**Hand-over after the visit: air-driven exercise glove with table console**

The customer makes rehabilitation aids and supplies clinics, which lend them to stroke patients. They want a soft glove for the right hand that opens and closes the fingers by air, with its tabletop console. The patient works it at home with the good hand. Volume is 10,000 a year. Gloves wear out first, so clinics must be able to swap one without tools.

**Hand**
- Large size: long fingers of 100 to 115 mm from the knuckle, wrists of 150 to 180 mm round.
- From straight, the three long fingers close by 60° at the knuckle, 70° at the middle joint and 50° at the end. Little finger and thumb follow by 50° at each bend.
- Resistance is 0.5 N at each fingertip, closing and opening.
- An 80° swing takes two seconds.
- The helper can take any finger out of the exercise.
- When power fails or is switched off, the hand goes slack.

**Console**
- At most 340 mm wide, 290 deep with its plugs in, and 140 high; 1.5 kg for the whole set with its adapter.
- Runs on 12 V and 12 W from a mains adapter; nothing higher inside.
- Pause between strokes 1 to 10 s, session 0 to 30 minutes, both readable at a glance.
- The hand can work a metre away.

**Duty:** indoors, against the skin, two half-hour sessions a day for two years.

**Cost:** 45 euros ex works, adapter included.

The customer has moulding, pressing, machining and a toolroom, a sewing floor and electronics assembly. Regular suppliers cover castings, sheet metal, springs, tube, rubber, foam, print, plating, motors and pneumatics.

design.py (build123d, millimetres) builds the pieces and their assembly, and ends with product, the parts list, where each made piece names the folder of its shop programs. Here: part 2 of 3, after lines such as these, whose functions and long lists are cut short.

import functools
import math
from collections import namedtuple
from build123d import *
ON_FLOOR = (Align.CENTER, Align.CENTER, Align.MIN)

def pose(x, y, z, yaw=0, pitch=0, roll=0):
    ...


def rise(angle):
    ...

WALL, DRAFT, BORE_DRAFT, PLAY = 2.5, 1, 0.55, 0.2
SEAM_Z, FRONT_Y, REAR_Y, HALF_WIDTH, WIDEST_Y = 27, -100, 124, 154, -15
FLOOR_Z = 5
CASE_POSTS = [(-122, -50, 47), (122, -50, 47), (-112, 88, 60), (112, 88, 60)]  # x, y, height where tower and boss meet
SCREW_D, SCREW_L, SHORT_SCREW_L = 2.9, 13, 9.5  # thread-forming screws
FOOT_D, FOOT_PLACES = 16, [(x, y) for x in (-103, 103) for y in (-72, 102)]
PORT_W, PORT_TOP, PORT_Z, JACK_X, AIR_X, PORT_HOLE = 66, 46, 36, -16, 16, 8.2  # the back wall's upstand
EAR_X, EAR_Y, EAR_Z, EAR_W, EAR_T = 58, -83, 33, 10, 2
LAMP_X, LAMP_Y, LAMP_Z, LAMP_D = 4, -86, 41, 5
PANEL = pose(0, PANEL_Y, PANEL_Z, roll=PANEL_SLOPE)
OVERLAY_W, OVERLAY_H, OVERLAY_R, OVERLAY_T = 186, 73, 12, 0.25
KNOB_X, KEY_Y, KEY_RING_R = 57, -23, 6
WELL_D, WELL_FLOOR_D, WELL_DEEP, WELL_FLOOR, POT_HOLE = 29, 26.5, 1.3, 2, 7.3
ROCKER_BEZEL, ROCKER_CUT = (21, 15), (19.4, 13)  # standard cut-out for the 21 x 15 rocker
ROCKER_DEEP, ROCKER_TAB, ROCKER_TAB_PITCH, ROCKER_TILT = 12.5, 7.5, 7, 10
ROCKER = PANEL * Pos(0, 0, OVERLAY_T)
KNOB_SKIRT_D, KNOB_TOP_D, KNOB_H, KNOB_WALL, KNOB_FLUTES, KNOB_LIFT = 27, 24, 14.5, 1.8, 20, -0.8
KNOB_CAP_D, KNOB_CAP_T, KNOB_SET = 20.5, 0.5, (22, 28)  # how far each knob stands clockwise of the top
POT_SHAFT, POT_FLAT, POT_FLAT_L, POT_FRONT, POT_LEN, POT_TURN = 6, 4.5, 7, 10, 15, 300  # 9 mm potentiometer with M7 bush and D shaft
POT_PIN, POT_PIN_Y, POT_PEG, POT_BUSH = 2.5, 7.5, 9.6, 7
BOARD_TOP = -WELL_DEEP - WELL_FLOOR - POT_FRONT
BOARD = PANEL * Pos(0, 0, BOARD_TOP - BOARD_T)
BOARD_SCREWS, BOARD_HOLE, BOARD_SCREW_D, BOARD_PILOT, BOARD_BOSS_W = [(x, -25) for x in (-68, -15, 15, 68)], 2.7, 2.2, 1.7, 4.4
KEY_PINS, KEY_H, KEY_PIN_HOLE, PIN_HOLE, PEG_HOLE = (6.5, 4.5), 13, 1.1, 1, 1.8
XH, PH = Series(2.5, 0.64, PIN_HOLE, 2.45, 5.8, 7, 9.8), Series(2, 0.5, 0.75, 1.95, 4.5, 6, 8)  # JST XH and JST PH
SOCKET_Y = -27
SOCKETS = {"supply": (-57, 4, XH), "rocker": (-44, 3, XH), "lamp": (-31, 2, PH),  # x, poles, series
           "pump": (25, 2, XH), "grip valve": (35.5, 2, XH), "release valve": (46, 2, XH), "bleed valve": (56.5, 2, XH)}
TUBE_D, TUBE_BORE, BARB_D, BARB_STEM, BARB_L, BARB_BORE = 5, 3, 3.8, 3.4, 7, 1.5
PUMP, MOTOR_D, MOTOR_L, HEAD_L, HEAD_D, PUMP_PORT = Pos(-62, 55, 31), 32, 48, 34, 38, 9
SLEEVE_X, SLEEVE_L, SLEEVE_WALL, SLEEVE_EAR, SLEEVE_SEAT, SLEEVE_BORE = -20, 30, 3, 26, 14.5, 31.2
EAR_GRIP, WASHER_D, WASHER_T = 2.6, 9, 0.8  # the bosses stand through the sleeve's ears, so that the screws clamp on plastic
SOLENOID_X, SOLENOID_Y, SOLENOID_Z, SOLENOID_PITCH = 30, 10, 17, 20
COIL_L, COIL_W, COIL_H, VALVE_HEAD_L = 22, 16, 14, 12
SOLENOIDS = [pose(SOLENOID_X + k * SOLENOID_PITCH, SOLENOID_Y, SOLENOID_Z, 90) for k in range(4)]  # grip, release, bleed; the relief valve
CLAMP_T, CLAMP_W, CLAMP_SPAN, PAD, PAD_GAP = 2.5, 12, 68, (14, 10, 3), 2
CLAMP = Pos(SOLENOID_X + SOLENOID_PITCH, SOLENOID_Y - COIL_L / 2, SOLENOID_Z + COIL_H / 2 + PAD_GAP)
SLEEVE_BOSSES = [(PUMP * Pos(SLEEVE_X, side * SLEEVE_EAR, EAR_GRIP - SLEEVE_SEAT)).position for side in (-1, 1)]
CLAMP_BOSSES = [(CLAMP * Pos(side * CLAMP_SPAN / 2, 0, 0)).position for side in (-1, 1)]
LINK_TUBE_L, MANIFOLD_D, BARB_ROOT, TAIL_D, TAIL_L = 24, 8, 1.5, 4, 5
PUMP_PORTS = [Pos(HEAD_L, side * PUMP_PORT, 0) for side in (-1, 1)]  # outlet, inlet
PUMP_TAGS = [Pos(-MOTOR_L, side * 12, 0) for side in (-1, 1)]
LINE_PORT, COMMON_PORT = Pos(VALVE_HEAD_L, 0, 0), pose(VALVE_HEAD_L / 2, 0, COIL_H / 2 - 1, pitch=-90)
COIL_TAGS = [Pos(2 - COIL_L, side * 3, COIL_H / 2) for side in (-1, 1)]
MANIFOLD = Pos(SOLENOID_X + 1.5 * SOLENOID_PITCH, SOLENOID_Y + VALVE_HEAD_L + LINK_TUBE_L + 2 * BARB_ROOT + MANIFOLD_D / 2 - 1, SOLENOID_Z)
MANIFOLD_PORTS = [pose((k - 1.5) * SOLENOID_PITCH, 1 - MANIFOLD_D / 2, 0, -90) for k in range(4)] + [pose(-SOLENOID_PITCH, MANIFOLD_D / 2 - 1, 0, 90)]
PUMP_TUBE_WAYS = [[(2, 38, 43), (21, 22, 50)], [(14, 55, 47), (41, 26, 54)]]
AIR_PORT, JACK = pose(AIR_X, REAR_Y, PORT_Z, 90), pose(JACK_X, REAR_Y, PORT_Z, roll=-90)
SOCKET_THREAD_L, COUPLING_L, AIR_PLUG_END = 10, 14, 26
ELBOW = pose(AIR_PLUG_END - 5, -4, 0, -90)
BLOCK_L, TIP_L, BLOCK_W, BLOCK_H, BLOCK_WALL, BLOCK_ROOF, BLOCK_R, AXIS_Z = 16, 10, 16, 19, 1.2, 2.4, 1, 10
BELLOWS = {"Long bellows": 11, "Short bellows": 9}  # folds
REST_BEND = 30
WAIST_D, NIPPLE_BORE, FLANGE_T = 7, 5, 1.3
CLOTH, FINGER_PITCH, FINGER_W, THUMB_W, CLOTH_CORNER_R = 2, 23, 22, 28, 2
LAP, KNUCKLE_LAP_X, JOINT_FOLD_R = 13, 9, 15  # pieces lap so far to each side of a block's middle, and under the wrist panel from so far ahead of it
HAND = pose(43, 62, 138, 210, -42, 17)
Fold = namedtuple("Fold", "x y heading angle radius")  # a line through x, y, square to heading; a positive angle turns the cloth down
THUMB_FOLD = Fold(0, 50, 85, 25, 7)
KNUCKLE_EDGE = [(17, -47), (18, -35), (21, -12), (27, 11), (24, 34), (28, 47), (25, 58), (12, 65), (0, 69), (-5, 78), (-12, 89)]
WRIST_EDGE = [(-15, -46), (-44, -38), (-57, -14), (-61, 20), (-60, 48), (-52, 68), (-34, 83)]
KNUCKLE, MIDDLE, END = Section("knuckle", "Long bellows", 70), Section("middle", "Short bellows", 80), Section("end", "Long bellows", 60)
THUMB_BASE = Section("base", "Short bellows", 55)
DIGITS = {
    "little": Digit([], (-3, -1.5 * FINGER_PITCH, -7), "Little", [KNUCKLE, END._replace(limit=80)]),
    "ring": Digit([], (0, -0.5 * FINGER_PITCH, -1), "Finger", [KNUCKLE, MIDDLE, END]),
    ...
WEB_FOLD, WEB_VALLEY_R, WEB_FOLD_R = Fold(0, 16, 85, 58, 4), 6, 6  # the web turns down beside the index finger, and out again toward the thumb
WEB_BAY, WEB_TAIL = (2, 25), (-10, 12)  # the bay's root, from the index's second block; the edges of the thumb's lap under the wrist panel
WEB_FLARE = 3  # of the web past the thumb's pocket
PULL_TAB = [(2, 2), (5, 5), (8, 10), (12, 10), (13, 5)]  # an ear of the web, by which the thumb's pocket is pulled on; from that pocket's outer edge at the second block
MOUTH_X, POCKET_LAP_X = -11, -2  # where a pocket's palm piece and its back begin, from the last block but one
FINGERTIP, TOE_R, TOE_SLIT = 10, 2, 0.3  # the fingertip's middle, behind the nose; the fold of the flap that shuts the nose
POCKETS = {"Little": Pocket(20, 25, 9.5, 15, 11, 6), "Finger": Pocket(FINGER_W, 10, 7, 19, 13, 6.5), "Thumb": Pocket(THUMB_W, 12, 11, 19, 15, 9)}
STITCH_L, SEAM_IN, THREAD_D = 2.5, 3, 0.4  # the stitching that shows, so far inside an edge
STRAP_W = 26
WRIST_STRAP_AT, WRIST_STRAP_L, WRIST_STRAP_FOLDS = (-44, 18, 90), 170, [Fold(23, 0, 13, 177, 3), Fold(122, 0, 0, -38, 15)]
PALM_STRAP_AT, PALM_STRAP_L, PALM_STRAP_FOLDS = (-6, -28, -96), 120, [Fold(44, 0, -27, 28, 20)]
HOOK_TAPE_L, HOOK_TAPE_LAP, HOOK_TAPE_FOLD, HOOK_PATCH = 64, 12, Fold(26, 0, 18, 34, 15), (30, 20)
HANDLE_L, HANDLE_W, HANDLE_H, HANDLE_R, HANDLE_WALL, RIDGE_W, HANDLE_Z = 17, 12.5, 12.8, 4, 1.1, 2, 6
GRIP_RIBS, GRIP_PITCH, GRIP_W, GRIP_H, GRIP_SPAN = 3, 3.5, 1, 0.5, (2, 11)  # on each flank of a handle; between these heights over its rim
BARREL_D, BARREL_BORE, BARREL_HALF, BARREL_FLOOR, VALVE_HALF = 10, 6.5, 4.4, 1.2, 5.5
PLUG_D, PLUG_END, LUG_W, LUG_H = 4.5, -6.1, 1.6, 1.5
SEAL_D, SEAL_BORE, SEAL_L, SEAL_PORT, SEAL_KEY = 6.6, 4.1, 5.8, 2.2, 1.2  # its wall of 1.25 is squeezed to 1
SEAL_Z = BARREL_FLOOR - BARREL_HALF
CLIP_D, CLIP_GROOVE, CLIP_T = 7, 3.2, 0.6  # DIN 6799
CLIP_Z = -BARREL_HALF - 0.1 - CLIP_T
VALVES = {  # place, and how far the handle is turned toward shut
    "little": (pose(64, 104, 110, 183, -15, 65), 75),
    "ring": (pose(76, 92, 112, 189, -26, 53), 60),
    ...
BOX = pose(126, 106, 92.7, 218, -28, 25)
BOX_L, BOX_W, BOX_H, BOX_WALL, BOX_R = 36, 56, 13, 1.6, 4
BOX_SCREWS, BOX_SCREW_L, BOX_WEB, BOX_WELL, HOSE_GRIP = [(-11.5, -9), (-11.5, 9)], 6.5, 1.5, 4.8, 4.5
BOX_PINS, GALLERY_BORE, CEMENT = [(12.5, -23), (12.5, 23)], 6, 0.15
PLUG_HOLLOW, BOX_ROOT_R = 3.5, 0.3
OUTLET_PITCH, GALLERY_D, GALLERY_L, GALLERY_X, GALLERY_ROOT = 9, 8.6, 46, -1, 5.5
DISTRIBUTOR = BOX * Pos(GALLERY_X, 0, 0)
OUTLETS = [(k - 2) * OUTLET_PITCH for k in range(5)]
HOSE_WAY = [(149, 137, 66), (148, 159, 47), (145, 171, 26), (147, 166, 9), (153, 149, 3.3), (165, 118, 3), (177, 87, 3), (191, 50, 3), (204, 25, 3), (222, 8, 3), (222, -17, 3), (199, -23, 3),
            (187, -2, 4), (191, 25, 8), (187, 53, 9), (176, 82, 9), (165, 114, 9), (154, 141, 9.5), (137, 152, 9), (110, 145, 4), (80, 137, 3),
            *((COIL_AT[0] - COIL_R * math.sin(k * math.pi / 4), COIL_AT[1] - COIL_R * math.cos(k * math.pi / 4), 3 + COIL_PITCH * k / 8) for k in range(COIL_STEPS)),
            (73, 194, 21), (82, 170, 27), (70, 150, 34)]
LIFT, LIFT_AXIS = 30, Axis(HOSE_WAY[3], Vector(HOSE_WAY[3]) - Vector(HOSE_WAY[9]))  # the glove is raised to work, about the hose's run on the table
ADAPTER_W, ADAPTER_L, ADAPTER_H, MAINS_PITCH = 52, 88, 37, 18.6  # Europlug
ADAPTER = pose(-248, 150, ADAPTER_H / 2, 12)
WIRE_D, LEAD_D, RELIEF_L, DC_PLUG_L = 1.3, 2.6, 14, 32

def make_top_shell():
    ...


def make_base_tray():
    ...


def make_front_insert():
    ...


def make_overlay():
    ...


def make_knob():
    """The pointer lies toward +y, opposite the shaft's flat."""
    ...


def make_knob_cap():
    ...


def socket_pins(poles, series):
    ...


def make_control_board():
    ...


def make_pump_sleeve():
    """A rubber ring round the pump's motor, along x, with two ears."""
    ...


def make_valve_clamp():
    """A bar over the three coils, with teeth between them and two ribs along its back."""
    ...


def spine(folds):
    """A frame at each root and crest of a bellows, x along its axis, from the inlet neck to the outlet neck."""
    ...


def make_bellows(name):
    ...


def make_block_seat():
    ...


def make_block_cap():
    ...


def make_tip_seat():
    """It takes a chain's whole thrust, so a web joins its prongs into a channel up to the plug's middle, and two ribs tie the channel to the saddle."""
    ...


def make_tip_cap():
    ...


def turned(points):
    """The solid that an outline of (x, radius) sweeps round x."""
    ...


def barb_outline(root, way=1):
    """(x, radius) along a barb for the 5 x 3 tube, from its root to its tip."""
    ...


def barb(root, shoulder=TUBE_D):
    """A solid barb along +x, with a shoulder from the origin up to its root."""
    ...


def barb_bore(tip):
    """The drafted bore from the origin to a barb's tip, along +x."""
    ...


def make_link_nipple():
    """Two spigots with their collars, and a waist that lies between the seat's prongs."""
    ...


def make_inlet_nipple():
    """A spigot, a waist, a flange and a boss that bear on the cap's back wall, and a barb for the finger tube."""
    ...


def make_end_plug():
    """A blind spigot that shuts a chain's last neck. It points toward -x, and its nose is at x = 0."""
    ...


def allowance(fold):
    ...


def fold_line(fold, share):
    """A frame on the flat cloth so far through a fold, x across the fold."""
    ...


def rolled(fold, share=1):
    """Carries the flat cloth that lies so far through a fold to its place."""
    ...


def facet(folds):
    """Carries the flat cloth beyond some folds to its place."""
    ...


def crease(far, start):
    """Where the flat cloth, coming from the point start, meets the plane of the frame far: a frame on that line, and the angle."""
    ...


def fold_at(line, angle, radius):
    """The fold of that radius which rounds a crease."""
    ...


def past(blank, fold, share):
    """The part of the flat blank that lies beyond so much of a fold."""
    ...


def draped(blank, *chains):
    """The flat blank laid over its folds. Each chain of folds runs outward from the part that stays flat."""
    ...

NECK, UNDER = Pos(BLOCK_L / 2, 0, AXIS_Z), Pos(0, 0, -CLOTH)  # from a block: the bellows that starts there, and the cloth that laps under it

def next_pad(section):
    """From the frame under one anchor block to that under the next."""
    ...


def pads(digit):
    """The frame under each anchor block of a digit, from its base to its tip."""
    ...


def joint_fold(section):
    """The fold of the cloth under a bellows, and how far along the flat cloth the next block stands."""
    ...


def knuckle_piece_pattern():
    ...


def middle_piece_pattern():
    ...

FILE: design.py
def pocket_back_pattern(name):
    (fold, far), pocket = joint_fold(END), POCKETS[name]
    with BuildSketch() as blank:
        with Locations((POCKET_LAP_X, 0)):
            Rectangle(far + pocket.nose - POCKET_LAP_X, pocket.width, align=(Align.MIN, Align.CENTER))
        fillet(blank.vertices().group_by(Axis.X)[-1], pocket.corner)
    return blank.face(), [fold]


def pocket_roof(name):
    """Points along the underside of the cloth over a pocket: from the mouth, down the step of the lap, and along the back to where the nose rounds off."""
    (fold, far), pocket = joint_fold(END), POCKETS[name]
    start, finish, nose = fold.x - allowance(fold) / 2, fold.x + allowance(fold) / 2, far + pocket.nose - pocket.corner / 2
    points = [Pos(x, 0, CLOTH) for x in (MOUTH_X, POCKET_LAP_X - 1)]
    points += [Pos(POCKET_LAP_X - 0.5 + (start - POCKET_LAP_X) * k / 4, 0, 0) for k in range(4)]
    points += [rolled(fold, share) * fold_line(fold, share) for share in (0, 0.5)]
    points += [rolled(fold) * Pos(finish + (nose - finish) * k / 4, 0, 0) for k in range(5)]
    return [(point * UNDER).position for point in points]


def pocket_floor(name):
    """The frame in which a pocket's palm piece lies, from its back's: x runs along the floor from the mouth to under the fingertip."""
    (fold, far), pocket = joint_fold(END), POCKETS[name]
    mouth, tip = Vector(MOUTH_X, 0, -pocket.deep), (rolled(fold) * Pos(far + pocket.nose - FINGERTIP, 0, -CLOTH - pocket.tip)).position
    return pose(*mouth, pitch=math.degrees(math.atan2(mouth.Z - tip.Z, tip.X - mouth.X)))


def pocket_palm_pattern(name):
    """A flat tongue of cloth. Its sides, and a toe flap that shuts the nose, turn up to the back and are overlocked to it all round."""
    width, radius = POCKETS[name].width, POCKETS[name].radius
    flat, turn, toe_turn = width / 2 - CLOTH - radius, *(allowance(Fold(0, 0, 0, 90, r)) for r in (radius, TOE_R))
    *roof, nose = [(pocket_floor(name).inverse() * Pos(point)).position for point in pocket_roof(name)]
    end = nose + (roof[-1] - nose) * (CLOTH + TOE_SLIT) / (nose.X - roof[-1].X)
    seam = [(p.X, flat + turn + p.Z - radius) for p in (*roof, end)]
    root, stalk = nose.X - CLOTH - TOE_R, flat - TOE_SLIT
    floor = root + toe_turn - TOE_R  # where the floor's level lies on the flat toe flap
    with BuildSketch() as blank:
        with BuildLine():
            Polyline((seam[0][0], 0), *seam[:3])
            Spline(seam[2:])
            Polyline(seam[-1], (end.X, flat - TOE_SLIT / 2), (root - TOE_SLIT, flat - TOE_SLIT / 2), (root - TOE_SLIT, stalk), (floor + TOE_R + TOE_SLIT, stalk), (floor + TOE_R + TOE_SLIT, width / 2 - CLOTH))
            RadiusArc((floor + TOE_R + TOE_SLIT, width / 2 - CLOTH), (floor + radius, width / 2), radius + CLOTH)
            Polyline((floor + radius, width / 2), (floor + nose.Z, width / 2), (floor + nose.Z, 0))
            mirror(about=Plane.XZ)
        make_face()
    return blank.face(), *([Fold(LAP, side * (flat + turn / 2), side * 90, -90, radius)] for side in (-1, 1)), [Fold(root + toe_turn / 2, 0, 0, -90, TOE_R)]


WEB_SLOPE = rolled(WEB_FOLD) * UNDER  # from the index's second block: the web, where it laps under the index piece


def web_outline():
    """The cloth from the index finger's knuckle through the web into the thumb and its pull tab, and three of its folds. The index's second block stands at its origin."""
    index_fold, base_fold = (fold_at(*crease(next_pad(section).inverse() * UNDER, Vector()), WEB_FOLD_R) for section in (KNUCKLE, THUMB_BASE))
    far = WEB_SLOPE.inverse() * pads("index")[1].inverse() * pads("thumb")[1]
    valley = fold_at(*crease(far, Vector(WEB_FOLD.x, WEB_FOLD.y)), WEB_VALLEY_R)
    thumb = rolled(valley).inverse() * far
    at = lambda x, y: tuple((thumb * Pos(x, y)).position)[:2]
    thumb_fold = Fold(*at(base_fold.x, 0), thumb.orientation.Z + 180, base_fold.angle, WEB_FOLD_R)
    index_tail, thumb_tail = (KNUCKLE_LAP_X - joint_fold(section)[1] for section in (KNUCKLE, THUMB_BASE))
    index_ahead, thumb_ahead = (fold.x + allowance(fold) / 2 + 0.5 for fold in (index_fold, base_fold))
    edge, tab = THUMB_W / 2, [at(x, THUMB_W / 2 + y) for x, y in PULL_TAB]
    with BuildSketch() as blank:
        with BuildLine():
            Polyline((LAP, FINGER_W / 2), (LAP, -FINGER_W / 2), (index_tail, -FINGER_W / 2), (index_tail, FINGER_W / 2), (index_ahead, FINGER_W / 2),
                     at(thumb_ahead, WEB_TAIL[0]), at(thumb_tail, WEB_TAIL[0]), at(thumb_tail, WEB_TAIL[1]), at(thumb_ahead, edge))
            Spline(at(thumb_ahead, edge), at(-BLOCK_L / 2, edge + WEB_FLARE), tab[0])
            Spline(*tab, at(LAP, edge))
            Line(at(LAP, edge), at(LAP, WEB_TAIL[0]))
            Spline(at(LAP, WEB_TAIL[0]), WEB_BAY, (LAP, FINGER_W / 2))
        make_face()
    return blank.face(), index_fold, valley, thumb_fold


def index_piece_pattern():
    outline, index_fold, valley, _ = web_outline()
    return (outline - past(outline, valley, 0)).face(), [index_fold], [WEB_FOLD]


def web_pattern():
    """It runs on under the thumb's base bellows. The thumb's pocket laps under it by 15, and the second seat is tacked through both."""
    outline, _, valley, thumb_fold = web_outline()
    return past(outline, WEB_FOLD, 1), [valley, thumb_fold]


def wrist_panel_pattern():
    """It reaches to the knuckles, and keeps the fingers' pieces side by side."""
    with BuildSketch() as blank:
        with BuildLine():
            Spline(KNUCKLE_EDGE)
            Spline(KNUCKLE_EDGE[0], *WRIST_EDGE, KNUCKLE_EDGE[-1])
        make_face()
    return blank.face(), [THUMB_FOLD]


def make_knuckle_piece():
    return draped(*knuckle_piece_pattern())


def make_middle_piece():
    return draped(*middle_piece_pattern())


def make_pocket_back(name):
    return draped(*pocket_back_pattern(name))


def make_pocket_palm(name):
    return draped(*pocket_palm_pattern(name))


def make_index_piece():
    return draped(*index_piece_pattern())


def make_web():
    return draped(*web_pattern())


def make_wrist_panel():
    return draped(*wrist_panel_pattern())


def band(length, radius):
    with BuildSketch() as blank:
        RectangleRounded(length, STRAP_W, radius, align=(Align.MIN, Align.CENTER))
    return blank.face()


WRIST_STRAP = HAND * pose(*WRIST_STRAP_AT[:2], -CLOTH, WRIST_STRAP_AT[2])
PALM_STRAP = HAND * pose(*PALM_STRAP_AT[:2], -CLOTH, PALM_STRAP_AT[2])
HOOK_TAPE = PALM_STRAP * facet(PALM_STRAP_FOLDS) * Pos(PALM_STRAP_L - HOOK_TAPE_LAP, 0, -CLOTH)


def wrist_strap_pattern():
    return band(WRIST_STRAP_L, 6), WRIST_STRAP_FOLDS


def palm_strap_pattern():
    return band(PALM_STRAP_L, 4), PALM_STRAP_FOLDS


def hook_tape_pattern():
    return band(HOOK_TAPE_L, 6), [HOOK_TAPE_FOLD]


def make_wrist_strap():
    return draped(*wrist_strap_pattern())


def make_palm_strap():
    return draped(*palm_strap_pattern())


def make_hook_tape():
    return draped(*hook_tape_pattern())


def make_hook_patch():
    with BuildPart() as patch:
        with BuildSketch():
            RectangleRounded(*HOOK_PATCH, 3)
        extrude(amount=-CLOTH)
    return patch.part


# ================================================================ Glove: valves and wrist box


def make_valve_body():
    """The air runs along x. Two teeth on the barrel's rim stop the plug's lugs at open and shut."""
    with BuildPart() as body:
        for height in (BARREL_HALF + LUG_H, -BARREL_HALF):
            with BuildSketch():
                Circle(BARREL_D / 2)
            extrude(amount=height, taper=DRAFT)
        with PolarLocations(0, 2):
            add(barb(VALVE_HALF))
            add(barb_bore(VALVE_HALF + BARB_L), mode=Mode.SUBTRACT)
            with Locations((-LUG_W / 2, -LUG_W / 2, BARREL_HALF)):
                Box(BARREL_D, BARREL_D, LUG_H, align=Align.MIN, mode=Mode.SUBTRACT)
        extrude(Pos(0, 0, SEAL_Z) * seal_outline(BARREL_BORE - 0.06, SEAL_KEY + 0.1), BARREL_D, taper=-BORE_DRAFT, mode=Mode.SUBTRACT)
        Cylinder((PLUG_D + PLAY) / 2, 2 * BARREL_D, mode=Mode.SUBTRACT)
        with Locations((0, 0, BARREL_HALF - 0.6)):  # lead-in for the seal
            Cone(BARREL_BORE / 2, BARREL_BORE / 2 + 0.25, 0.6, align=ON_FLOOR, mode=Mode.SUBTRACT)
        with Locations((0, 0, BARREL_HALF)):
            Cone(BARREL_BORE / 2 + 0.25, BARREL_BORE / 2 + 0.3, LUG_H, align=ON_FLOOR, mode=Mode.SUBTRACT)
    return body.part


def seal_outline(d, key):
    with BuildSketch() as outline:
        Circle(d / 2)
        with Locations((0, BARREL_BORE / 2)):
            Rectangle(key, key)
    return outline.sketch


def make_valve_seal():
    """A greased rubber liner, keyed in the barrel. It seals the plug to the outside and, when shut, from port to port."""
    with BuildPart() as seal:
        extrude(seal_outline(SEAL_D, SEAL_KEY), SEAL_L)
        Cylinder(SEAL_BORE / 2, SEAL_L, align=ON_FLOOR, mode=Mode.SUBTRACT)
        with Locations((0, 0, SEAL_L / 2)):
            Cylinder(SEAL_PORT / 2, 2 * SEAL_D, rotation=(0, 90, 0), mode=Mode.SUBTRACT)
    return seal.part


def handle_room(wall):
    with BuildPart() as room:
        for z, length, width in ((0, HANDLE_L, HANDLE_W), (HANDLE_H - 5 - wall, HANDLE_L - 2, RIDGE_W + 4.5)):
            with BuildSketch(Plane.XY.offset(HANDLE_Z + z)):
                Ellipse(length / 2 - wall, width / 2 - wall)
        loft()
    return room.part


def grip_rib(x):
    """A rib up both flanks of the handle. It leaves the flank upright, so that it draws from the mould."""
    def flank(z, proud=0):
        length, width = HANDLE_L - 1.5 * z / HANDLE_H, HANDLE_W - (HANDLE_W - RIDGE_W) * z / HANDLE_H
        return width / 2 * math.sqrt(1 - (2 * x / length) ** 2) + proud, HANDLE_Z + z

    low, high = GRIP_SPAN
    side = [flank(low, -0.2), flank(low + 2.5, GRIP_H), flank(high - 1, GRIP_H), flank(high, -0.2)]
    with BuildPart() as rib:
        with BuildSketch(Plane.YZ.offset(x)):
            Polygon(*side, *((-y, z) for y, z in side[::-1]), align=None)
        extrude(amount=GRIP_W / 2, both=True)
    return rib.part


def make_valve_plug():
    """Handle and plug in one piece, drawn open. The rib inside the hollow handle comes down as the two stop lugs."""
    groove, lug, roof = CLIP_GROOVE / 2, BARREL_HALF + 0.1, HANDLE_Z + HANDLE_H - 5.5
    stem = lambda z: (PLUG_D / 2 + z * rise(BORE_DRAFT), z)
    with BuildPart() as plug:
        for z, length, width in ((0, HANDLE_L, HANDLE_W), (HANDLE_H, HANDLE_L - 1.5, RIDGE_W)):
            with BuildSketch(Plane.XY.offset(HANDLE_Z + z)):
                Ellipse(length / 2, width / 2)
        loft()
        with BuildSketch(Plane.XZ):
            with Locations((0, HANDLE_Z + HANDLE_H / 2 - HANDLE_R)):
                RectangleRounded(HANDLE_L + 0.2, HANDLE_H + 2 * HANDLE_R - 0.2, HANDLE_R + 1)
        extrude(amount=HANDLE_W, both=True, mode=Mode.INTERSECT)
        add([grip_rib((k - (GRIP_RIBS - 1) / 2) * GRIP_PITCH) for k in range(GRIP_RIBS)])
        add(handle_room(HANDLE_WALL), mode=Mode.SUBTRACT)
        with BuildSketch(Plane.XY.offset(lug)):
            Rectangle(BARREL_D, LUG_W)
        extrude(amount=roof - lug, taper=-BORE_DRAFT)
        with BuildSketch(Plane.XZ):
            Polygon((0, PLUG_END), (groove + 0.2, PLUG_END), stem(PLUG_END + 0.5), stem(CLIP_Z - 0.05), (groove, CLIP_Z - 0.05), (groove, CLIP_Z + CLIP_T),
                    stem(CLIP_Z + CLIP_T), stem(roof), (0, roof), align=None)
        revolve(axis=Axis.Z)
        Cylinder(BARB_BORE / 2, 2 * PLUG_D, rotation=(0, 90, 0), mode=Mode.SUBTRACT)
    return plug.part


def make_distributor():
    """A gallery along y with five outlets toward +x and one inlet toward -x; a plug shuts each end."""
    with BuildPart() as distributor:
        Cylinder(GALLERY_D / 2, GALLERY_L, rotation=(90, 0, 0))
        with Locations(*[(0, y) for y in OUTLETS], Rot(0, 0, 180)):
            add(barb(GALLERY_ROOT))
            add(barb_bore(GALLERY_ROOT + BARB_L), mode=Mode.SUBTRACT)
        with PolarLocations(0, 2):
            add(gallery_bore(), mode=Mode.SUBTRACT)
    return distributor.part


def gallery_bore(longer=0):
    """The half toward +y."""
    mouth, seat = GALLERY_L / 2, GALLERY_BORE / 2
    with BuildPart() as bore:
        with BuildSketch():
            Polygon((0, 0), (seat - 0.3, 0), (seat, mouth - 3), (seat, mouth + longer), (0, mouth + longer), align=None)
        revolve(axis=Axis.Y)
    return bore.part


def make_gallery_plug():
    """Solvent-bonded in an end of the gallery. The shoulder is at x = 0, the spigot toward -x."""
    seat = GALLERY_BORE / 2 - 0.03
    return turned([(FLANGE_T, 0), (FLANGE_T, GALLERY_D / 2), (0, GALLERY_D / 2), (0, seat), (-2.4, seat), (-2.9, seat - 0.3), (-2.9, PLUG_HOLLOW / 2 + 0.1), (0, PLUG_HOLLOW / 2), (0, 0)])


def box_notches():
    """The branch tubes pass freely; the hose is gripped, so that a pull doesn't reach its barb."""
    with BuildPart() as notches:
        with Locations(*[(BOX_L / 2, y, 0) for y in OUTLETS]):
            Cylinder(TUBE_D / 2 + 0.1, 2 * BOX_WALL + 1, rotation=(0, 90, 0))
        with Locations((-BOX_L / 2, 0, 0)):
            Cylinder(HOSE_GRIP / 2, 2 * BOX_WALL + 1, rotation=(0, 90, 0))
    return notches.part


def box_half(boss_d):
    """What base and lid share, open toward +z."""
    deep = BOX_H / 2 - BOX_WALL
    with BuildPart() as half:
        with BuildSketch():
            RectangleRounded(BOX_L, BOX_W, BOX_R)
        extrude(amount=-BOX_H / 2, taper=2)
        fillet(half.faces().sort_by(Axis.Z)[0].edges(), 2)
        with BuildSketch():
            RectangleRounded(BOX_L - 2 * BOX_WALL, BOX_W - 2 * BOX_WALL, BOX_R - BOX_WALL)
        extrude(amount=-deep, taper=2, mode=Mode.SUBTRACT)
        fillet(half.edges(Select.LAST).group_by(Axis.Z)[0], BOX_WALL / 2)
        with BuildSketch(Plane.XY.offset(-deep)):  # saddles for the distributor, posts and screw bosses
            with Locations((GALLERY_X, 0)), GridLocations(0, 3 * OUTLET_PITCH, 1, 2):
                Rectangle(GALLERY_D + 3, 1.3)
            with Locations(*BOX_PINS):
                Circle(1.9)
            with Locations(*BOX_SCREWS):
                Circle(boss_d / 2)
        extrude(amount=deep, taper=DRAFT)
        fillet(half.edges(Select.LAST).group_by(Axis.Z)[0], BOX_ROOT_R)
        with Locations((GALLERY_X, 0, 0)):
            Cylinder(GALLERY_D / 2 + 0.1, GALLERY_L, rotation=(90, 0, 0), mode=Mode.SUBTRACT)
        add(box_notches(), mode=Mode.SUBTRACT)
    return half.part


def make_wrist_box_base():
    with BuildPart() as base:
        add(box_half(BOX_WELL + 2.4))
        with Locations(*BOX_PINS):
            Cylinder(0.8, 2, align=ON_FLOOR)
        with Locations(*[(x, y, -BOX_H / 2) for x, y in BOX_SCREWS]):
            Cone(BOX_WELL / 2 + 0.1, BOX_WELL / 2, BOX_H / 2 - BOX_WEB, align=ON_FLOOR, mode=Mode.SUBTRACT)
            Cylinder(BOARD_HOLE / 2, BOX_H, align=ON_FLOOR, mode=Mode.SUBTRACT)
    return base.part


def make_wrist_box_lid():
    """Drawn on its back."""
    deep = BOX_SCREW_L - BOX_WEB + 0.5
    with BuildPart() as lid:
        add(box_half(BOX_WELL))
        with Locations(*[(x, y, -4) for x, y in BOX_PINS]):
            Cone(0.85, 0.92, 4, align=ON_FLOOR, mode=Mode.SUBTRACT)
        with Locations(*[(x, y, -deep) for x, y in BOX_SCREWS]):
            Cone(BOARD_PILOT / 2 - 0.03, BOARD_PILOT / 2 + 0.03, deep, align=ON_FLOOR, mode=Mode.SUBTRACT)
    return lid.part


# ================================================================ Bought parts


def make_screw(length, d=SCREW_D, head_d=5.5, head_h=2.4):
    with BuildPart() as screw:
        with BuildSketch(Plane.XZ):
            Polygon((0, -length), (0.3, -length), (d / 2, 0.8 * d - length), (d / 2, 0), (head_d / 2, 0), (head_d / 2, 0.6 * head_h), (head_d / 3, head_h), (0, head_h), align=None)
        revolve(axis=Axis.Z)
    return screw.part


def make_foot():
    with BuildPart() as foot:
        Cone(FOOT_D / 2 - 1.1, FOOT_D / 2, FLOOR_Z, align=ON_FLOOR)
        fillet(foot.edges().sort_by(Axis.Z)[0], 1.5)
    return foot.part


def make_nut(flats, thread, height):
    with BuildPart() as nut:
        with BuildSketch():
            RegularPolygon(flats / 2, 6, major_radius=False)
            Circle(thread / 2, mode=Mode.SUBTRACT)
        extrude(amount=height)
    return nut.part


def make_rocker_housing():
    end, side, panel = ROCKER_CUT[0] / 2, ROCKER_CUT[1] / 2, WALL + OVERLAY_T
    with BuildPart() as housing:
        with BuildSketch():
            RectangleRounded(*ROCKER_BEZEL, 1)
        extrude(amount=2)
        chamfer(housing.faces().sort_by(Axis.Z)[-1].edges(), 0.5)
        with BuildSketch():
            Rectangle(2 * end - 0.3, 2 * side - 0.3)
        extrude(amount=-ROCKER_DEEP)
        with BuildSketch(Plane.XZ):  # snap wedges
            Polygon((end - 0.2, -panel), (end - 0.2, -8), (end + 0.5, -panel), align=None)
            mirror(about=Plane.YZ)
        extrude(amount=3, both=True)
        with Locations((0, 0, -4.6)):
            Box(2 * end - 2.5, 2 * side - 1.7, 10, align=ON_FLOOR, mode=Mode.SUBTRACT)
        with Locations((0, 0, 1)):
            Cylinder(0.65, 2 * side - 0.8, rotation=(90, 0, 0), mode=Mode.SUBTRACT)
        with Locations((0, 0, -ROCKER_DEEP - ROCKER_TAB)), GridLocations(ROCKER_TAB_PITCH, 0, 3, 1):
            Box(0.8, 4.8, ROCKER_TAB, align=ON_FLOOR)
    return housing.part


def make_rocker():
    reach = ROCKER_CUT[0] / 2 - 1.4
    with BuildPart() as rocker:
        with BuildSketch(Plane.XZ):
            Circle(reach)
            Polygon((0, 1.3), (-reach, 1.3 + reach * rise(ROCKER_TILT)), (-reach, -2), (reach, -2), (reach, 1.3 + reach * rise(ROCKER_TILT)), align=None, mode=Mode.INTERSECT)
        extrude(amount=ROCKER_CUT[1] / 2 - 1, both=True)
        Cylinder(0.6, ROCKER_CUT[1] - 0.9, rotation=(90, 0, 0))
    return rocker.part


def make_pot_body():
    with BuildPart() as body:
        with BuildSketch():
            RectangleRounded(9.5, 10.6, 0.8)
        extrude(amount=POT_FRONT)
        with Locations((0, 1.8 - POT_PIN_Y, 5)):
            Box(8.5, 4.5, 1.6)
        with Locations((0, -POT_PIN_Y, -3.5)), GridLocations(POT_PIN, 0, 3, 1):
            Box(0.8, 0.4, 8.5, align=ON_FLOOR)
        with Locations((0, 0, -3.5)), GridLocations(POT_PEG, 0, 2, 1):
            Box(0.8, 1.5, POT_FRONT + 3.5, align=ON_FLOOR)
        Cylinder(POT_BUSH / 2, POT_FRONT + 5, align=ON_FLOOR)
        with Locations((0, 0, POT_FRONT - 2)):
            Cylinder(POT_SHAFT / 2 + 0.06, 20, align=ON_FLOOR, mode=Mode.SUBTRACT)
            Cylinder(4, 1.2, align=ON_FLOOR, mode=Mode.SUBTRACT)
    return body.part


def make_pot_shaft():
    with BuildPart() as shaft:
        with Locations((0, 0, POT_FRONT - 1.9)):
            Cylinder(POT_SHAFT / 2, POT_LEN + 1.9, align=ON_FLOOR)
            Cylinder(3.8, 1, align=ON_FLOOR)  # the wiper's carrier
        chamfer(shaft.edges().sort_by(Axis.Z)[-1], 0.5)
        with Locations((0, POT_SHAFT / 2 - POT_FLAT - 5, POT_FRONT + POT_LEN - POT_FLAT_L)):
            Box(10, 10, POT_FLAT_L, align=ON_FLOOR, mode=Mode.SUBTRACT)
    return shaft.part


def make_key_body():
    with BuildPart() as body:
        Box(6, 6, 3.5, align=ON_FLOOR)
        with Locations((0, 0, -3.5)), GridLocations(*KEY_PINS, 2, 2):
            Box(0.6, 0.7, 4.8, align=ON_FLOOR)
        with Locations((0, 0, 2.2)):
            Cylinder(1.85, 2, align=ON_FLOOR, mode=Mode.SUBTRACT)
    return body.part


def make_key_button():
    with BuildPart() as button:
        with Locations((0, 0, 2.7)):
            Cylinder(1.75, KEY_H - 2.7, align=ON_FLOOR)
    return button.part


def make_socket(poles, series):
    """An upright JST header: the key slot in its front wall takes the plug's rib."""
    length = (poles - 1) * series.pitch + 2 * series.end
    with BuildPart() as socket:
        Box(length, series.deep, series.high, align=ON_FLOOR)
        with Locations((0, 0, 2)):
            Box(length - 1.6, series.deep - 1.6, series.high, align=ON_FLOOR, mode=Mode.SUBTRACT)
            with Locations((0, 0.4 - series.deep / 2)):
                Box(1.6, 2, series.high, align=ON_FLOOR, mode=Mode.SUBTRACT)
        with Locations(*[(x, 0, -3.4) for x in socket_pins(poles, series)]):
            Box(series.pin, series.pin, series.high + 2.4, align=ON_FLOOR)
    return socket.part


def make_plug(poles, series):
    length = (poles - 1) * series.pitch + 2 * series.end
    with BuildPart() as plug:
        with Locations((0, 0, 2)):
            Box(length - 1.7, series.deep - 1.7, series.plugged - 2, align=ON_FLOOR)
            with Locations((0, 0.6 - series.deep / 2)):
                Box(1.4, 0.8, series.plugged - 2, align=ON_FLOOR)
        with Locations(*[(x, 0, 2) for x in socket_pins(poles, series)]):
            Box(series.pin, series.pin, series.high - 2.5, align=ON_FLOOR, mode=Mode.SUBTRACT)
    return plug.part


def make_lamp():
    with BuildPart() as lamp:
        Cylinder(2.9, 1, align=ON_FLOOR)
        Cylinder(LAMP_D / 2, 8.6, align=ON_FLOOR)
        fillet(lamp.edges().sort_by(Axis.Z)[-1], LAMP_D / 2 - 0.1)
        with Locations((0, 0, -4)), GridLocations(2.54, 0, 2, 1):
            Box(0.5, 0.5, 4, align=ON_FLOOR)
    return lamp.part


def make_jack():
    with BuildPart() as jack:
        add(Rot(0, -90, 0) * turned([(-9, 0), (-9, 3.25), (-8, 3.25), (-8, 4), (0, 4), (0, 5), (2, 5), (2, 2.8), (-7.5, 2.8), (-7.5, 1), (1, 1), (1, 0)]))
        with Locations((0, 0, -13)), GridLocations(5, 0, 2, 1):
            Box(0.4, 2.5, 4, align=ON_FLOOR)
    return jack.part


def make_dc_plug():
    """5.5 x 2.1 barrel, the middle is plus."""
    return turned([(2, 0), (2, 1), (-7, 1), (-7, 2.75), (2, 2.75), (2, 5), (22, 5), (DC_PLUG_L, 2.2), (DC_PLUG_L, 0)])


def make_adapter():
    """It lies on its back, the lead toward +x."""
    with BuildPart() as adapter:
        with BuildSketch():
            RectangleRounded(ADAPTER_L, ADAPTER_W, 6)
        extrude(amount=ADAPTER_H / 2, both=True)
        fillet(adapter.faces().sort_by(Axis.Z)[0].edges(), 3)
        with BuildSketch(Plane.XY.offset(ADAPTER_H / 2)) as nose:
            Polygon((0, 17.6), (-6.8, 12.6), (-6.8, -12.6), (0, -17.6), (6.8, -12.6), (6.8, 12.6), align=None)
            fillet(nose.vertices(), 2)
        extrude(amount=17)
        with Locations((0, 0, ADAPTER_H / 2)), GridLocations(0, MAINS_PITCH, 1, 2):
            Cylinder(2, 36, align=ON_FLOOR)
        with Locations(pose(ADAPTER_L / 2, 0, 0, pitch=90)):
            Cone(5, 2.2, RELIEF_L, align=ON_FLOOR)
    return adapter.part


def with_barbs(body, places, deep=3):
    """A bought unit's body with a bored barb at each place, along its x."""
    with BuildPart() as unit:
        add(body)
        for place in places:
            add(place * barb(BARB_ROOT))
            with Locations(place * pose(-deep, 0, 0, pitch=90)):
                Cylinder(BARB_BORE / 2, deep + BARB_ROOT + BARB_L, align=ON_FLOOR, mode=Mode.SUBTRACT)
    return unit.part


def make_pump():
    with BuildPart() as pump:
        add(turned([(-MOTOR_L - 3, 0), (-MOTOR_L - 3, 5), (-MOTOR_L, 5), (-MOTOR_L, MOTOR_D / 2 - 1), (1 - MOTOR_L, MOTOR_D / 2), (0, MOTOR_D / 2),
                    (0, HEAD_D / 2), (HEAD_L - 2, HEAD_D / 2), (HEAD_L, HEAD_D / 2 - 2), (HEAD_L, 0)]))
        with Locations(*PUMP_TAGS):
            Box(10, 0.5, 2.8)
    return with_barbs(pump.part, PUMP_PORTS)


def make_solenoid(ports):
    """The port at the head's end leads to the glove, the tail to the room; a three-port valve's common port stands upright."""
    with BuildPart() as solenoid:
        Box(COIL_L, COIL_W, COIL_H, align=(Align.MAX, Align.CENTER, Align.CENTER))
        Box(VALVE_HEAD_L, COIL_H - 2, COIL_H - 2, align=(Align.MIN, Align.CENTER, Align.CENTER))
        fillet(solenoid.edges().filter_by(Axis.X), 1.5)
        add(turned([(-COIL_L + 2, BARB_BORE / 2), (-COIL_L - TAIL_L, BARB_BORE / 2), (-COIL_L - TAIL_L, TAIL_D / 2), (-COIL_L + 2, TAIL_D / 2)]))
        with Locations(*COIL_TAGS):
            Box(0.6, 0.6, 8)
    return with_barbs(solenoid.part, [LINE_PORT, COMMON_PORT][:ports - 1])


def make_relief_valve():
    return with_barbs(turned([(-4, 0), (-4, 4), (0, 4), (0, 5), (VALVE_HEAD_L, 5), (VALVE_HEAD_L, 0)]), [LINE_PORT])


def make_filter():
    return turned([(0, TAIL_D / 2 - 0.04), (0, 4), (-12, 4), (-12, 0), (-8, 0), (-8, TAIL_D / 2 - 0.04)])


def make_manifold():
    with BuildPart() as bar:
        Cylinder(MANIFOLD_D / 2, 3 * SOLENOID_PITCH + 10, rotation=(0, 90, 0))
        Cylinder(MANIFOLD_D / 2 - 2, 3 * SOLENOID_PITCH + 6, rotation=(0, 90, 0), mode=Mode.SUBTRACT)
    return with_barbs(bar.part, MANIFOLD_PORTS)


def make_air_socket():
    """Its M8 thread passes the back wall at x = 0; the plug's stem latches in its bore."""
    bore = BARB_BORE / 2
    with BuildPart() as socket:
        add(turned([(-SOCKET_THREAD_L - BARB_L, bore), *barb_outline(-SOCKET_THREAD_L, -1)[::-1], (-SOCKET_THREAD_L, 4), (0, 4), (0, 6), (3, 6), (3, 5.5),
                    (COUPLING_L, 5.5), (COUPLING_L, 2.5), (2, 2.5), (2, bore)]))
    return socket.part


def make_air_plug():
    bore = BARB_BORE / 2
    stem = turned([(2, bore), (2, 2.5), (COUPLING_L, 2.5), (COUPLING_L, 4.5), (AIR_PLUG_END - 1, 4.5), (AIR_PLUG_END, 3.5), (AIR_PLUG_END, 0), (AIR_PLUG_END - 3, 0), (AIR_PLUG_END - 3, bore + 0.1)])
    return with_barbs(stem, [ELBOW], 4)


def make_clip():
    """Its mouth lies toward +y."""
    with BuildPart() as clip:
        with BuildSketch():
            Circle(CLIP_D / 2)
            Circle(CLIP_GROOVE / 2, mode=Mode.SUBTRACT)
            Rectangle(2.7, CLIP_D, align=(Align.CENTER, Align.MIN), mode=Mode.SUBTRACT)
        extrude(amount=CLIP_T)
    return clip.part


def make_washer():
    with BuildPart() as washer:
        Cylinder(WASHER_D / 2, WASHER_T, align=ON_FLOOR)
        Hole(1.6)
    return washer.part


def make_foam_pad():
    with BuildPart() as pad:
        Box(*PAD, align=(Align.CENTER, Align.CENTER, Align.MAX))
    return pad.part


def ahead(place, distance):
    return (place * Pos(distance, 0, 0)).position

def make_tube(start, end, way=(), straight=(BARB_L, BARB_L)):
    """A length of 5 x 3 tube between two barbs, each given by a frame at its root whose x points to its tip."""
    first, last = ([ahead(place, length * k / 3) for k in range(4)] for place, length in zip((start, end), straight))
    line = Edge.make_spline([*first, *map(Vector, way), *last[::-1]], [start.x_axis.direction, -end.x_axis.direction])
    spans = math.ceil(line.length / 150)
    path = Wire([line.trim(k / spans, (k + 1) / spans) for k in range(spans)])
    outside, bore = (Solid.sweep(start * Location(Plane.YZ) * Wire.make_circle(d / 2), path) for d in (TUBE_D, TUBE_BORE))
    walls = [face for body in (outside, bore) for face in body.faces().filter_by(GeomType.PLANE, reverse=True)]
    rims = [Face(a.outer_wire(), [b.outer_wire()]) for a, b in zip(*(body.faces().filter_by(GeomType.PLANE) for body in (outside, bore)))]
    with BuildPart() as tube:
        add(Solid(Shell(walls + rims)))
    return tube.part


def make_link_tube():
    return turned([(0, TUBE_BORE / 2), (0, TUBE_D / 2), (LINK_TUBE_L, TUBE_D / 2), (LINK_TUBE_L, TUBE_BORE / 2)])


def make_finger_tube(digit):
    return make_tube(VALVES[digit][0] * Pos(VALVE_HALF, 0, 0), pads(digit)[0] * pose(-BLOCK_L / 2, 0, AXIS_Z, 180))


def make_branch_tube(digit):
    outlet = DISTRIBUTOR * Pos(GALLERY_ROOT, OUTLETS[list(DIGITS).index(digit)], 0)
    return make_tube(outlet, VALVES[digit][0] * pose(-VALVE_HALF, 0, 0, 180), straight=(BOX_L / 2 - GALLERY_X - GALLERY_ROOT, BARB_L))


def make_hose():
    return make_tube(DISTRIBUTOR * pose(-GALLERY_ROOT, 0, 0, 180), AIR_PORT * ELBOW * Pos(BARB_ROOT, 0, 0), HOSE_WAY, (BOX_L / 2 + GALLERY_X - GALLERY_ROOT, BARB_L))


def make_pump_tube(k):
    root = Pos(BARB_ROOT, 0, 0)
    return make_tube(PUMP * PUMP_PORTS[k] * root, SOLENOIDS[k] * COMMON_PORT * root, PUMP_TUBE_WAYS[k])


def make_socket_tube():
    return make_tube(MANIFOLD * MANIFOLD_PORTS[-1] * Pos(BARB_ROOT, 0, 0), AIR_PORT * pose(-SOCKET_THREAD_L, 0, 0, 180))


# ================================================================ Where each copy stands

SECTIONS = [(digit, k) for digit in DIGITS for k in range(len(DIGITS[digit].sections))]  # each begins at a block
LINKS = [(digit, k) for digit, k in SECTIONS if k]
KNUCKLE_PIECES, LONG_FINGERS = ["little", "ring", "middle"], ["ring", "middle", "index"]
KNOBS = [PANEL * Pos(x, 0, BOARD_TOP) for x in (-KNOB_X, KNOB_X)]  # the potentiometers' feet
DIALS = [foot * Rot(0, 0, -angle) for foot, angle in zip(KNOBS, KNOB_SET)]
KEY = PANEL * Pos(0, KEY_Y, BOARD_TOP)
LAMP = pose(LAMP_X, LAMP_Y + 1, LAMP_Z, roll=90)
SOCKET_PLACES = {name: BOARD * pose(x, SOCKET_Y, 0, roll=180) for name, (x, *_) in SOCKETS.items()}
LOAD_SOCKETS = [SOCKET_PLACES[name] for name in SOCKETS if SOCKETS[name][1:] == (2, XH)]
PLUGS = [place * Rot(0, 0, turn) for place, turn in VALVES.values()]
FLIP = Rot(180, 0, 0)


def section(digit, k):
    return DIGITS[digit].sections[k]


def bellows_places(name):
    return [pads(digit)[k] * NECK for digit, k in SECTIONS if section(digit, k).bellows == name]


def pocket_places(name):
    return [pads(digit)[-2] * UNDER for digit in DIGITS if DIGITS[digit].pocket == name]


def xyz(vector):
    return [round(v, 3) for v in vector]


def spot(place, x=0, y=0, z=0):
    return xyz((place * Pos(x, y, z)).position)


def toward(place, x=0, y=0, z=0):
    """A direction of a frame, in the product's axes."""
    return [round(v, 5) for v in (place * Pos(x, y, z)).position - place.position]


def copies(name, count, first=1):
    return [f"{name}-{k}" for k in range(first, first + count)]


def block(digit, k):
    """The seat, the cap and the nipple or plug of a digit's block."""
    n = list(DIGITS).index(digit) + 1
    if (digit, k) not in SECTIONS:
        return f"Tip seat-{n}", f"Tip cap-{n}", f"End plug-{n}"
    m = SECTIONS.index((digit, k)) + 1
    return f"Block seat-{m}", f"Block cap-{m}", f"Link nipple-{LINKS.index((digit, k)) + 1}" if k else f"Inlet nipple-{n}"


def bellows_of(digit, k):
    name = section(digit, k).bellows
    return f"{name}-{[s for s in SECTIONS if section(*s).bellows == name].index((digit, k)) + 1}"


def cloth_of(digit, k):
    """The cloth under a bellows: the piece on which its far block stands, and a pocket's palm piece."""
    if k < 0:
        return ["Wrist panel-1"]
    if section(digit, k).joint == "end":
        pocket = DIGITS[digit].pocket
        n = [d for d in DIGITS if DIGITS[d].pocket == pocket].index(digit) + 1
        return [f"{pocket} pocket {side}-{n}" for side in ("back", "palm")]
    if k:
        return [f"Middle piece-{LONG_FINGERS.index(digit) + 1}"]
    return [f"Knuckle piece-{KNUCKLE_PIECES.index(digit) + 1}" if digit in KNUCKLE_PIECES else {"index": "Index piece-1", "thumb": "Web-1"}[digit]]


def joint_name(digit, k):
    return f"{digit} {section(digit, k).joint}" if k >= 0 else "glove"


def link(digit, k):
    """What a joint moves: its bellows, its cloth and the block beyond."""
    return [bellows_of(digit, k), *block(digit, k + 1), *cloth_of(digit, k)]


def finger_joint(digit, k):
    """0 is the vented glove. Bellows and cloth bend along their whole length, and on a hand about the wearer's joint"""
    folds = BELLOWS[section(digit, k).bellows]
    middle = pads(digit)[k] * NECK * spine(folds)[folds]
    return {"name": joint_name(digit, k), "type": "hinge", "on": joint_name(digit, k - 1), "moves": joint_name(digit, k),
            "at": spot(middle, z=-AXIS_Z - CLOTH / 2), "axis": toward(middle, y=1), "range": [-REST_BEND, section(digit, k).limit - REST_BEND],
            "flexes": bellows_of(digit, k), "after": {"glove": LIFT}}


def glove_joins():
    joins = [[name, "Wrist panel-1", "sew"] for name in ("Wrist strap-1", "Palm strap-1", *(cloth_of(digit, 0)[0] for digit in DIGITS))]
    joins += [["Hook tape-1", "Palm strap-1", "sew"], ["Hook patch-1", "Wrist strap-1", "sew"], ["Web-1", "Index piece-1", "sew"]]
    joins += [[cloth, cloth_of(digit, k - 1)[0], "sew"] for digit, k in LINKS for cloth in cloth_of(digit, k)]
    joins += [[bellows_of(digit, k), block(digit, j)[2], "press"] for digit, k in SECTIONS for j in (k, k + 1)]
    for n, digit in enumerate(DIGITS, 1):
        last = len(DIGITS[digit].sections)
        for k in range(last + 1):
            seat, cap, _ = block(digit, k)
            joins += [[seat, cloth_of(digit, k - 1)[0], "glue"], [seat, cloth_of(digit, k - 1)[0], "sew"], [cap, seat, "snap"]]
        finger, branch = (f"{digit.capitalize()} {tube} tube-1" for tube in ("finger", "branch"))
        joins += [[*cloth_of(digit, last - 1), "sew"],
                  [finger, f"Inlet nipple-{n}", "press"], [finger, f"Valve body-{n}", "press"], [branch, f"Valve body-{n}", "press"], [branch, "Distributor-1", "press"],
                  [f"Valve seal-{n}", f"Valve body-{n}", "press"], [f"Valve clip-{n}", f"Valve plug-{n}", "snap"]]
    return joins + [*([name, "Distributor-1", "glue"] for name in copies("Gallery plug", 2)), ["Hose-1", "Distributor-1", "press"], ["Hose-1", "Air plug-1", "press"]]


def step(names, place=Location(), way=(0, 0, 1), travel=30):
    return {"put": [names] if isinstance(names, str) else names, "from": toward(place, *way), "travel": travel}


def slipped_on(*names):
    """Soft tubes are bent by hand and pushed on their barbs, for which "threaded" is the nearest word"""
    return [{"put": [name], "in_place": "threaded"} for name in names]


def sewing_steps(digit):
    """Cloth only: every seam is sewn, and the pocket closed all round, before anything stiff goes on."""
    frames = pads(digit)
    return [step(cloth, frames[k], (0, 0, -1), 40) for k in range(len(frames) - 1) for cloth in cloth_of(digit, k)]


def seat_steps(digit):
    """The sewn glove is drawn over a hand-shaped jig, and the seats are bonded on. A glove-maker's post-bed machine, whose post goes into the pocket, then tacks their tongues."""
    return [step(block(digit, k)[0], frame, travel=20) for k, frame in enumerate(pads(digit))]


def chain_steps(digit):
    """The nipples go into the seats; each bellows is squeezed short and pushed on its two spigots; then the caps."""
    frames = pads(digit)
    caps, nipples = ([step(block(digit, k)[part], frame, travel=20) for k, frame in enumerate(frames)] for part in (1, 2))
    return nipples + [step(bellows_of(digit, k), frames[k], (0.3, 0, 1), 60) for k in range(len(frames) - 1)] + caps


def valve_group(n, place):
    return {"group": f"valve {n}", "steps": [{"put": [f"Valve body-{n}"]}, step(f"Valve seal-{n}", place), step(f"Valve plug-{n}", place), step(f"Valve clip-{n}", place, (0, -1, 0), 15)]}


def fold_share(fold, point):
    """How far through a fold a point of the flat cloth lies."""
    return min(1, max(0, (fold_line(fold, 0).inverse() * Pos(point)).position.X / allowance(fold)))


def laid(folds, point):
    """Where a point over the flat cloth lies when the cloth is draped."""
    return (functools.reduce(lambda place, fold: place * rolled(fold, fold_share(fold, point)), folds, Location()) * Pos(point)).position


def stitching(blank, edge, place, folds, bodies, finish, zigzag=0, under=None):
    """The thread that shows along an edge of a blank. bodies: what carries the cloth before and after the first fold; under: a seat's foot, beneath which it sinks into the cloth."""
    count, through = round(edge.length / STITCH_L), []
    inward = lambda share: (edge % share).rotate(Axis.Z, 90)
    side = 1 if blank.is_inside(edge @ 0.5 + inward(0.5)) else -1
    for k in range(1, count):
        point = edge @ (k / count) + inward(k / count) * side * (SEAM_IN - zigzag * (k % 2))
        point += Vector(0, 0, -THREAD_D / 2 if under and under.is_inside(point) else THREAD_D / 2)
        through.append([bodies[fold_share(folds[0], point) > 0.5], spot(place, *laid(folds, point))])
    return {"d": THREAD_D, "finish": finish, "through": through}


def glove_stitching(dark, light):
    """The zigzag of the wrist panel's seam and the hem of its cuff, the hems of the web's bay and of the fingers' backs, and the seam round each pocket."""
    blank, folds = wrist_panel_pattern()
    threads = [stitching(blank, edge, HAND, folds, ("glove", "glove"), dark, zigzag) for edge, zigzag in zip(blank.edges().sort_by(Axis.X), (0, STITCH_L))]
    blank, _, folds = index_piece_pattern()
    threads.append(stitching(blank, blank.edges().sort_by_distance(WEB_BAY)[0], pads("index")[1], folds, ("index knuckle", "index knuckle"), light))
    blank, folds = middle_piece_pattern()
    for digit in LONG_FINGERS:
        for side in (-1, 1):
            hem = Edge.make_line((LAP, side * FINGER_W / 2), (joint_fold(MIDDLE)[1] - BLOCK_L / 2, side * FINGER_W / 2))
            threads.append(stitching(blank, hem, pads(digit)[1] * UNDER, folds, [joint_name(digit, k) for k in (0, 1)], light))
    foot = Pos(joint_fold(END)[1], 0) * Face.make_rect(TIP_L + STITCH_L, BLOCK_W + STITCH_L)
    for digit, (_, _, pocket, sections) in DIGITS.items():
        blank, folds = pocket_back_pattern(pocket)
        rim = Wire((blank & Pos(LAP + 50, 0) * Face.make_rect(100, 100)).edges().sort_by(Axis.X)[1:])
        threads.append(stitching(blank, rim, pads(digit)[-2] * UNDER, folds, [joint_name(digit, len(sections) - k) for k in (2, 1)], light, under=foot))
    return threads


def wire(colour, start, way, end):
    """A lead between two (frame, direction in it) ends, by way of some points."""
    ends = [["console", spot(place), toward(place, *direction)] for place, direction in (start, end)]
    return {"d": WIRE_D, "finish": f"{colour} pvc", "through": [ends[0], *(["console", list(point)] for point in way), ends[1]]}


def leads(socket, way, tags, direction, colours=("red", "black")):
    """The wires from one of the board's plugs, side by side, to a unit's tags. A pair takes the plug's outer poles."""
    _, poles, series = SOCKETS[socket]
    pins, lanes = socket_pins(poles, series), socket_pins(len(tags), series)
    return [wire(colour, (SOCKET_PLACES[socket] * Pos(pin, 0, series.plugged), (0, 0, 1)), [(x + lane, y, z + lane / 2) for x, y, z in way], (tag, direction))
            for colour, pin, lane, tag in zip(colours, pins[:len(tags) - 1] + pins[-1:], lanes, tags)]


if __name__ == "__main__":
    screw, short_screw, washer, foam_pad = make_screw(SCREW_L), make_screw(SHORT_SCREW_L), make_washer(), make_foam_pad()
    board_screw, box_screw = (make_screw(length, BOARD_SCREW_D, 4.2, 1.8) for length in (SHORT_SCREW_L, BOX_SCREW_L))
    block_seat_part, block_cap_part, tip_seat, tip_cap = make_block_seat(), make_block_cap(), make_tip_seat(), make_tip_cap()
    link_nipple, inlet_nipple, end_plug = make_link_nipple(), make_inlet_nipple(), make_end_plug()
    valve_body, valve_plug, valve_seal, clip, gallery_plug = make_valve_body(), make_valve_plug(), make_valve_seal(), make_clip(), make_gallery_plug()
    knob, knob_cap, pot_body, pot_shaft, pot_nut = make_knob(), make_knob_cap(), make_pot_body(), make_pot_shaft(), make_nut(10, POT_BUSH, 2)
    foot, panel_nut, solenoid, link_tube, socket, plug = make_foot(), make_nut(13, 8, 4), make_solenoid(3), make_link_tube(), make_socket(2, XH), make_plug(2, XH)
    knuckle_piece, middle_piece, on_axis = make_knuckle_piece(), make_middle_piece(), Pos(0, 0, AXIS_Z)

    assembly = Compound(children=[
        Location() * make_base_tray(),  # Base tray-1
        Location() * make_top_shell(),  # Top shell-1
        Location() * make_front_insert(),  # Front insert-1
        PANEL * make_overlay(),  # Overlay-1
        *[Pos(x, y) * foot for x, y in FOOT_PLACES],  # Foot
        *[Pos(x, y, z - WALL) * FLIP * screw for x, y, z in CASE_POSTS],  # Case screw
        *[Pos(side * EAR_X, EAR_Y, EAR_Z) * FLIP * short_screw for side in (-1, 1)],  # Insert screw
        *[BOARD * Pos(x, y) * FLIP * board_screw for x, y in BOARD_SCREWS],  # Board screw
        *[Pos(boss) * washer for boss in SLEEVE_BOSSES],  # Sleeve washer
        *[Pos(boss) * Pos(0, 0, WASHER_T) * short_screw for boss in SLEEVE_BOSSES],  # Sleeve screw
        *[Pos(boss) * Pos(0, 0, CLAMP_T) * short_screw for boss in CLAMP_BOSSES],  # Clamp screw
        BOARD * make_control_board(),  # Control board-1
        *[place * pot_body for place in KNOBS],  # Potentiometer
        *[place * pot_shaft for place in DIALS],  # Potentiometer shaft
        *[place * Pos(0, 0, POT_FRONT + WELL_FLOOR) * pot_nut for place in KNOBS],  # Potentiometer nut
        *[place * Pos(0, 0, KNOB_LIFT - BOARD_TOP) * knob for place in DIALS],  # Knob
        *[place * Pos(0, 0, KNOB_LIFT - BOARD_TOP + KNOB_H - KNOB_CAP_T) * knob_cap for place in DIALS],  # Knob cap
        KEY * make_key_body(),  # Key switch-1
        KEY * make_key_button(),  # Key button-1
        ROCKER * make_rocker_housing(),  # Rocker housing-1
        ROCKER * pose(0, 0, 1, pitch=-ROCKER_TILT) * make_rocker(),  # Rocker-1
        *[place * socket for place in LOAD_SOCKETS],  # Two-pole socket
        *[place * plug for place in LOAD_SOCKETS],  # Two-pole plug
        SOCKET_PLACES["rocker"] * make_socket(3, XH),  # Three-pole socket-1
        SOCKET_PLACES["rocker"] * make_plug(3, XH),  # Three-pole plug-1
        SOCKET_PLACES["supply"] * make_socket(4, XH),  # Four-pole socket-1
        SOCKET_PLACES["supply"] * make_plug(4, XH),  # Four-pole plug-1
        SOCKET_PLACES["lamp"] * make_socket(2, PH),  # Signal socket-1
        SOCKET_PLACES["lamp"] * make_plug(2, PH),  # Signal plug-1
        LAMP * make_lamp(),  # Lamp-1
        JACK * make_jack(),  # DC jack-1
        JACK * Rot(0, -90, 0) * make_dc_plug(),  # DC plug-1
        ADAPTER * make_adapter(),  # Adapter-1
        *[pose(x, REAR_Y - WALL, PORT_Z, roll=90) * panel_nut for x in (JACK_X, AIR_X)],  # Panel nut
        AIR_PORT * make_air_socket(),  # Air socket-1
        AIR_PORT * make_air_plug(),  # Air plug-1
        PUMP * make_pump(),  # Pump-1
        PUMP * Pos(SLEEVE_X, 0, 0) * make_pump_sleeve(),  # Pump sleeve-1
        *[place * solenoid for place in SOLENOIDS[:2]],  # Reversing valve
        SOLENOIDS[2] * make_solenoid(2),  # Bleed valve-1
        SOLENOIDS[3] * make_relief_valve(),  # Relief valve-1
        SOLENOIDS[1] * Pos(-COIL_L, 0, 0) * make_filter(),  # Intake filter-1
        CLAMP * make_valve_clamp(),  # Valve clamp-1
        *[CLAMP * Pos(k * SOLENOID_PITCH, 0, 0) * foam_pad for k in (-1, 0, 1)],  # Foam pad
        MANIFOLD * make_manifold(),  # Manifold-1
        *[place * LINE_PORT * Pos(BARB_ROOT, 0, 0) * link_tube for place in SOLENOIDS],  # Link tube
        Location() * make_pump_tube(0),  # Pressure tube-1
        Location() * make_pump_tube(1),  # Suction tube-1
        Location() * make_socket_tube(),  # Socket tube-1
        Location() * make_hose(),  # Hose-1
        BOX * make_wrist_box_base(),  # Wrist box base-1
        BOX * FLIP * make_wrist_box_lid(),  # Wrist box lid-1
        *[BOX * Pos(x, y, -BOX_WEB) * FLIP * box_screw for x, y in BOX_SCREWS],  # Box screw
        DISTRIBUTOR * make_distributor(),  # Distributor-1
        *[DISTRIBUTOR * pose(0, side * (GALLERY_L / 2 + CEMENT), 0, side * 90) * gallery_plug for side in (1, -1)],  # Gallery plug
        *[place * valve_body for place, _ in VALVES.values()],  # Valve body
        *[place * valve_plug for place in PLUGS],  # Valve plug
        *[place * Pos(0, 0, SEAL_Z) * valve_seal for place, _ in VALVES.values()],  # Valve seal
        *[place * Pos(0, 0, CLIP_Z) * clip for place in PLUGS],  # Valve clip
        Location() * make_branch_tube("little"),  # Little branch tube-1
        Location() * make_branch_tube("ring"),  # Ring branch tube-1
        Location() * make_branch_tube("middle"),  # Middle branch tube-1
        Location() * make_branch_tube("index"),  # Index branch tube-1
        Location() * make_branch_tube("thumb"),  # Thumb branch tube-1
        Location() * make_finger_tube("little"),  # Little finger tube-1
        Location() * make_finger_tube("ring"),  # Ring finger tube-1
        Location() * make_finger_tube("middle"),  # Middle finger tube-1
        Location() * make_finger_tube("index"),  # Index finger tube-1
        Location() * make_finger_tube("thumb"),  # Thumb finger tube-1
        HAND * make_wrist_panel(),  # Wrist panel-1
        WRIST_STRAP * make_wrist_strap(),  # Wrist strap-1
        WRIST_STRAP * facet(WRIST_STRAP_FOLDS) * Pos(WRIST_STRAP_L - HOOK_PATCH[0] / 2 - 3, 0, -CLOTH) * make_hook_patch(),  # Hook patch-1
        PALM_STRAP * make_palm_strap(),  # Palm strap-1
        HOOK_TAPE * make_hook_tape(),  # Hook tape-1
        pads("index")[1] * make_index_piece(),  # Index piece-1
        pads("index")[1] * WEB_SLOPE * make_web(),  # Web-1
        *[pads(digit)[0] * UNDER * knuckle_piece for digit in KNUCKLE_PIECES],  # Knuckle piece
        *[pads(digit)[1] * UNDER * middle_piece for digit in LONG_FINGERS],  # Middle piece
        *[place * make_pocket_back("Little") for place in pocket_places("Little")],  # Little pocket back
        *[place * make_pocket_back("Finger") for place in pocket_places("Finger")],  # Finger pocket back
        *[place * make_pocket_back("Thumb") for place in pocket_places("Thumb")],  # Thumb pocket back
        *[place * pocket_floor("Little") * make_pocket_palm("Little") for place in pocket_places("Little")],  # Little pocket palm
        *[place * pocket_floor("Finger") * make_pocket_palm("Finger") for place in pocket_places("Finger")],  # Finger pocket palm
        *[place * pocket_floor("Thumb") * make_pocket_palm("Thumb") for place in pocket_places("Thumb")],  # Thumb pocket palm
        *[pads(digit)[k] * block_seat_part for digit, k in SECTIONS],  # Block seat
        *[pads(digit)[k] * block_cap_part for digit, k in SECTIONS],  # Block cap
        *[pads(digit)[-1] * tip_seat for digit in DIGITS],  # Tip seat
        *[pads(digit)[-1] * tip_cap for digit in DIGITS],  # Tip cap
        *[pads(digit)[0] * on_axis * inlet_nipple for digit in DIGITS],  # Inlet nipple
        *[pads(digit)[k] * on_axis * link_nipple for digit, k in LINKS],  # Link nipple
        *[pads(digit)[-1] * on_axis * Pos(-TIP_L / 2, 0, 0) * end_plug for digit in DIGITS],  # End plug
        *[place * make_bellows("Long bellows") for place in bellows_places("Long bellows")],  # Long bellows
